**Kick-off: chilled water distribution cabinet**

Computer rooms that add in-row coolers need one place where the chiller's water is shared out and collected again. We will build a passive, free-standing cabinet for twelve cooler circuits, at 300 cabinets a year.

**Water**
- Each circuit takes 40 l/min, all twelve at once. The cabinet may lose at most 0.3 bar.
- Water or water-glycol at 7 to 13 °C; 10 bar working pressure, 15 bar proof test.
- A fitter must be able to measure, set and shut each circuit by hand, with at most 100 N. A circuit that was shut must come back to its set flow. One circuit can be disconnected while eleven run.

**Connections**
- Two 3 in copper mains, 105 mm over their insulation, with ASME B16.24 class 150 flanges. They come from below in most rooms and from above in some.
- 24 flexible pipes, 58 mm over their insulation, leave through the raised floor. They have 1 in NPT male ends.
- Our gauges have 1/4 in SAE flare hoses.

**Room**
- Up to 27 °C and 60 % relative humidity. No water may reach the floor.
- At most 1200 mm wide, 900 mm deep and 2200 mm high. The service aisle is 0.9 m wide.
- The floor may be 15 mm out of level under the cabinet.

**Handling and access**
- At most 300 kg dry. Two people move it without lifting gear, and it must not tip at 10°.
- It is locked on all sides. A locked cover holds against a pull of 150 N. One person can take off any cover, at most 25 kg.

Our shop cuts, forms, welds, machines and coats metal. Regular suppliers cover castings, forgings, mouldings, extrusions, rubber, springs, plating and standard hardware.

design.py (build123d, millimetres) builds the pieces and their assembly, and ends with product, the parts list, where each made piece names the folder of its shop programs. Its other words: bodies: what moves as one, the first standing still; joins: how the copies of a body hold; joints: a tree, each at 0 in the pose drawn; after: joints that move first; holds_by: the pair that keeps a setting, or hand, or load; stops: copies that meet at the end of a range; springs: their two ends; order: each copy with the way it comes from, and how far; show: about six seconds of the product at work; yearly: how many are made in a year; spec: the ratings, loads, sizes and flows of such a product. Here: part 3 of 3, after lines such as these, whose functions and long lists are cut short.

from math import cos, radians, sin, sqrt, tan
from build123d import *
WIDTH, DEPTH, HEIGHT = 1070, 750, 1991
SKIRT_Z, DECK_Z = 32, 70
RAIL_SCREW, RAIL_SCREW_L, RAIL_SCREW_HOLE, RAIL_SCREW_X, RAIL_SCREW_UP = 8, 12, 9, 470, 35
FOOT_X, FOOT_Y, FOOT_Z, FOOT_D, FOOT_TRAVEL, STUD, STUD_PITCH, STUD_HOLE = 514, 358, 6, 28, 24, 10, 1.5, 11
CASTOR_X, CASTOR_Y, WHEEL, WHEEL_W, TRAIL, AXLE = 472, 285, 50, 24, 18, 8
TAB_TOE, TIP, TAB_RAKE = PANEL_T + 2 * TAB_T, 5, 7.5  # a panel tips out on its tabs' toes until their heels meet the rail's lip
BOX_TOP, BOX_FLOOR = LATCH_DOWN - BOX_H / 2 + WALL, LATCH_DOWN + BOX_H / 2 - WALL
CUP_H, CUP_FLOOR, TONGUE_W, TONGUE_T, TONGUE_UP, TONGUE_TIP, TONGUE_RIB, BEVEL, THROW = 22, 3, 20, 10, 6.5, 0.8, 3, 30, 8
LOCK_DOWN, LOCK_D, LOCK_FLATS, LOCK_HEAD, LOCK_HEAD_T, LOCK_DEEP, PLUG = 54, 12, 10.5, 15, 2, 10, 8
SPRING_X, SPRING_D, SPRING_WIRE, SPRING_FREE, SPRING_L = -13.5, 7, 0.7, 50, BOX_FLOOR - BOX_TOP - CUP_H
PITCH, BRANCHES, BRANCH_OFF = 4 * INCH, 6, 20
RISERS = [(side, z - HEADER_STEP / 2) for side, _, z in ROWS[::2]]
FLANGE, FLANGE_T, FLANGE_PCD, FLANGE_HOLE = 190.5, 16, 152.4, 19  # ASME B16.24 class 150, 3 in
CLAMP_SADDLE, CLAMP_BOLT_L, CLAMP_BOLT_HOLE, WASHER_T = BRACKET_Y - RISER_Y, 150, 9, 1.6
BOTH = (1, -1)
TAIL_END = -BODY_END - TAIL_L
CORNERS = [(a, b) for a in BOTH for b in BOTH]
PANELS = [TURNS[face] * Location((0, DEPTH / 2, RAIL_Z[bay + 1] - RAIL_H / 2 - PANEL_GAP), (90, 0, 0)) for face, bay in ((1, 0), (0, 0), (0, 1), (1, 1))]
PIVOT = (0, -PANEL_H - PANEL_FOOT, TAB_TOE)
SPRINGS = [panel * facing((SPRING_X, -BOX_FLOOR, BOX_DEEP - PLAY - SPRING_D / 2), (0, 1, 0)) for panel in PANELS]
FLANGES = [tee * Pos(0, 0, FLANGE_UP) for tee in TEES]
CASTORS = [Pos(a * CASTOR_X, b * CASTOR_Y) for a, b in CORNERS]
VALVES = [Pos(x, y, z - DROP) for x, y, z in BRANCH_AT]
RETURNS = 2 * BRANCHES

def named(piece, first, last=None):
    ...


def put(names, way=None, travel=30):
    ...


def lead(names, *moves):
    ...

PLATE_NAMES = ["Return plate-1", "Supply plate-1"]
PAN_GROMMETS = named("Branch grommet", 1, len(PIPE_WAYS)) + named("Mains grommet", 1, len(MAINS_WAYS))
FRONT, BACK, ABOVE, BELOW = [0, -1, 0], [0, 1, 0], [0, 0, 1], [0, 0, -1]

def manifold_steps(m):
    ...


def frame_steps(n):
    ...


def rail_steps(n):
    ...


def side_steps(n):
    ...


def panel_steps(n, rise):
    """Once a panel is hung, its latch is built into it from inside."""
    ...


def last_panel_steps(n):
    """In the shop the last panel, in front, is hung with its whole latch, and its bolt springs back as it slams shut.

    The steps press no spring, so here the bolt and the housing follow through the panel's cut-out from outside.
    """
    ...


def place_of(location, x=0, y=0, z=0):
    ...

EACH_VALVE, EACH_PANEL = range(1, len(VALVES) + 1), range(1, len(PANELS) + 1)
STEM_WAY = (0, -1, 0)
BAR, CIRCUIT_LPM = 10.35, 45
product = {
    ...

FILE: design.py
    "joints": [
        *[{"name": f"valve {n}", "type": "hinge", "on": "cabinet", "moves": f"lever {n}", "at": place_of(valve), "axis": STEM_WAY, "range": [0, 90],
           "holds_by": [f"Sprung seat-{n}", f"Ball-{n}"]} for n, valve in enumerate(VALVES, 1)],
        # an unlatched panel leans out on its tabs, clear of the rail above, and is lifted off from there
        *[joint for n, (panel, out) in enumerate(zip(PANELS, (-1, 1, 1, -1)), 1) for joint in (
            {"name": f"tip {n}", "type": "hinge", "on": "cabinet", "moves": f"panel {n}", "at": place_of(panel, *PIVOT),
             "axis": [-out, 0, 0], "range": [0, TIP], "after": {f"key {n}": 90, f"latch {n}": THROW}, "holds_by": "hand"},
            {"name": f"latch {n}", "type": "slide", "on": f"panel {n}", "moves": f"bolt {n}", "at": place_of(panel, y=-BOX_TOP), "axis": BELOW,
             "range": [0, THROW], "after": {f"key {n}": 90}},
            {"name": f"key {n}", "type": "hinge", "on": f"panel {n}", "moves": f"cam {n}", "at": place_of(panel, y=-LOCK_DOWN), "axis": [0, out, 0],
             "range": [0, 90], "holds_by": [f"Lock barrel-{n}", f"Lock plug-{n}"]})],
        *[{"name": f"castor {n}", "type": "hinge", "on": "cabinet", "moves": f"wheel {n}", "at": place_of(castor, TRAIL, 0, WHEEL / 2), "axis": BACK}
          for n, castor in enumerate(CASTORS, 1)],
        # a foot jacks the cabinet off its castors; it has no stop, and can be screwed right out
        *[{"name": f"level {n}", "type": "screw", "on": "cabinet", "moves": f"foot {n}", "at": [a * FOOT_X, b * FOOT_Y, DECK_Z], "axis": BELOW,
           "pitch": STUD_PITCH, "range": [0, 360 * FOOT_TRAVEL / STUD_PITCH]} for n, (a, b) in enumerate(CORNERS, 1)],
    ],
    "stops": [
        *[{"joint": f"valve {n}", "at": at, "between": [f"Lever-{n}", f"Valve body-{n}"]} for n in EACH_VALVE for at in (0, 90)],
        *[{"joint": f"tip {n}", "at": TIP, "between": [f"Panel tab-{2 * n}", f"Rail-{rail}"]} for n, rail in zip(EACH_PANEL, (4, 1, 2, 5))],
        *[{"joint": f"latch {n}", "at": at, "between": [f"Latch bolt-{n}", f"Latch housing-{n}"]} for n in EACH_PANEL for at in (0, THROW)],
    ],
    "springs": [{"copy": f"Latch spring-{n}", "from": [f"panel {n}", place_of(spring)], "to": [f"bolt {n}", place_of(spring, z=SPRING_L)]}
                for n, spring in enumerate(SPRINGS, 1)],

    "order": [
        frame_steps(1), put("@side frame 1"), *[step for n in (1, 2, 3) for step in rail_steps(n)], frame_steps(2), put("@side frame 2", [-1, 0, 0], 60),
        put(named("Rail screw", 1, 12), FRONT, RAIL_SCREW_L + 2),
        {"group": "pan", "steps": [put("Pan-1"), put("Drain-1", BELOW), put(PAN_GROMMETS, ABOVE, 5)]}, put("@pan", FRONT, DEPTH),
        *[step for n in (4, 5, 6) for step in rail_steps(n)], put(named("Rail screw", 13, 24), BACK, RAIL_SCREW_L + 2),
        put("Roof-1", ABOVE),
        *[lead(named("Tray screw", 2 * k + 1, 2 * k + 2), [-30 * side, 0, 0], [0, 0, 120 * up], [0, -DEPTH, 0]) for k, (up, side) in enumerate(CORNERS)],
        put(named("Castor fork", 1, 4) + named("Castor wheel", 1, 4), BELOW, 60), put(named("Foot", 1, 4), BELOW, 70),
        *[lead(named("Castor nut", first, first + 1), [0, 0, 20], [100 * side, 0, 0]) for first, side in ((1, 1), (3, -1))],
        *[step for m, (side, _) in enumerate(RISERS) for step in (
            manifold_steps(m), lead(f"@manifold {m + 1}", [0, -35, 0], [side * WIDTH, 0, 0]),
            put(named("Clamp bolt", 4 * m + 1, 4 * m + 4), BACK, CLAMP_BOLT_L + 10),
            *[put(named(piece, 4 * m + 1, 4 * m + 4), FRONT, 18) for piece in ("Clamp washer", "Clamp nut")],
            put(named("Clamp cover", 2 * m + 1, 2 * m + 2), FRONT, 18), put(f"Port cover-{m + 1}", ABOVE, 40))],
        *[step for m, (side, _) in enumerate(RISERS) for step in (
            {"group": f"plate {m + 1}", "steps": [put(PLATE_NAMES[m]), put(named("Grommet", 2 * m + 1, 2 * m + 2), [side, 0, 0], 20)]},
            put(f"@plate {m + 1}", [-side, 0, 0], 60),
            *[lead(named("Plate screw", 4 * m + 2 * k + 1, 4 * m + 2 * k + 2), [0, -15 * side * s, 0], [60 * side, 0, 0], [0, 0, -100], [0, 150 * side * s, 0])
              for k, s in enumerate(BOTH)])],
        *side_steps(1), *side_steps(2), *panel_steps(2, -340), *panel_steps(3, 0), *panel_steps(1, 250), *last_panel_steps(4),
    ],
    "show": [
        {"move": {"key 4": 90}, "seconds": 0.5}, {"move": {"latch 4": THROW}, "seconds": 0.5}, {"move": {"tip 4": TIP}, "seconds": 1.2},
        {"move": {f"valve {n}": 90 for n in range(1, BRANCHES + 1)}, "seconds": 1.2},
        {"move": {f"valve {n}": 90 for n in range(BRANCHES + 1, RETURNS + 1)}, "seconds": 1.2},
        {"move": {"key 1": 90}, "seconds": 0.5}, {"move": {"latch 1": THROW}, "seconds": 0.5}, {"move": {"tip 1": TIP}, "seconds": 1.2},
        {"move": {f"valve {n}": 60 for n in EACH_VALVE[RETURNS:]}, "seconds": 1.2},
    ],

    "spec": {
        "size": [WIDTH, DEPTH, HEIGHT],  # over the steelwork; handles and locks stand 2 to 4 proud
        "mates": [["Flange-2", f"PCD {FLANGE_PCD}"], ["Flange-4", f"PCD {FLANGE_PCD}"], ["Union tail-1", "NPT 1"]],
        "loop": {"of": "water", "lpm": RETURNS * CIRCUIT_LPM, "bar": BAR, "drop_bar": 0.23},
        "flows": [  # each follows one circuit of the twelve; a mains flange carries them all
            {"of": "water", "bar": BAR, "lpm": CIRCUIT_LPM, "in": place_of(FLANGES[3], z=-FLANGE_T), "out": place_of(VALVES[RETURNS + BRANCHES - 1], z=TAIL_END + 3),
             "open": {f"valve {RETURNS + BRANCHES}": 90}, "shut": {f"valve {RETURNS + BRANCHES}": 0}, "bore": 22},
            {"of": "water", "bar": BAR, "lpm": CIRCUIT_LPM, "in": place_of(VALVES[0], z=TAIL_END + 3), "out": place_of(FLANGES[1], z=-FLANGE_T),
             "open": {"valve 1": 90}, "shut": {"valve 1": 0}, "bore": 22}],
        "loads": [{"in": name, "bar": BAR} for name in ("Riser-1", "Tee-1", "Elbow-1", "Header-1", "End cap-1", "Valve body-1")],
    },
}
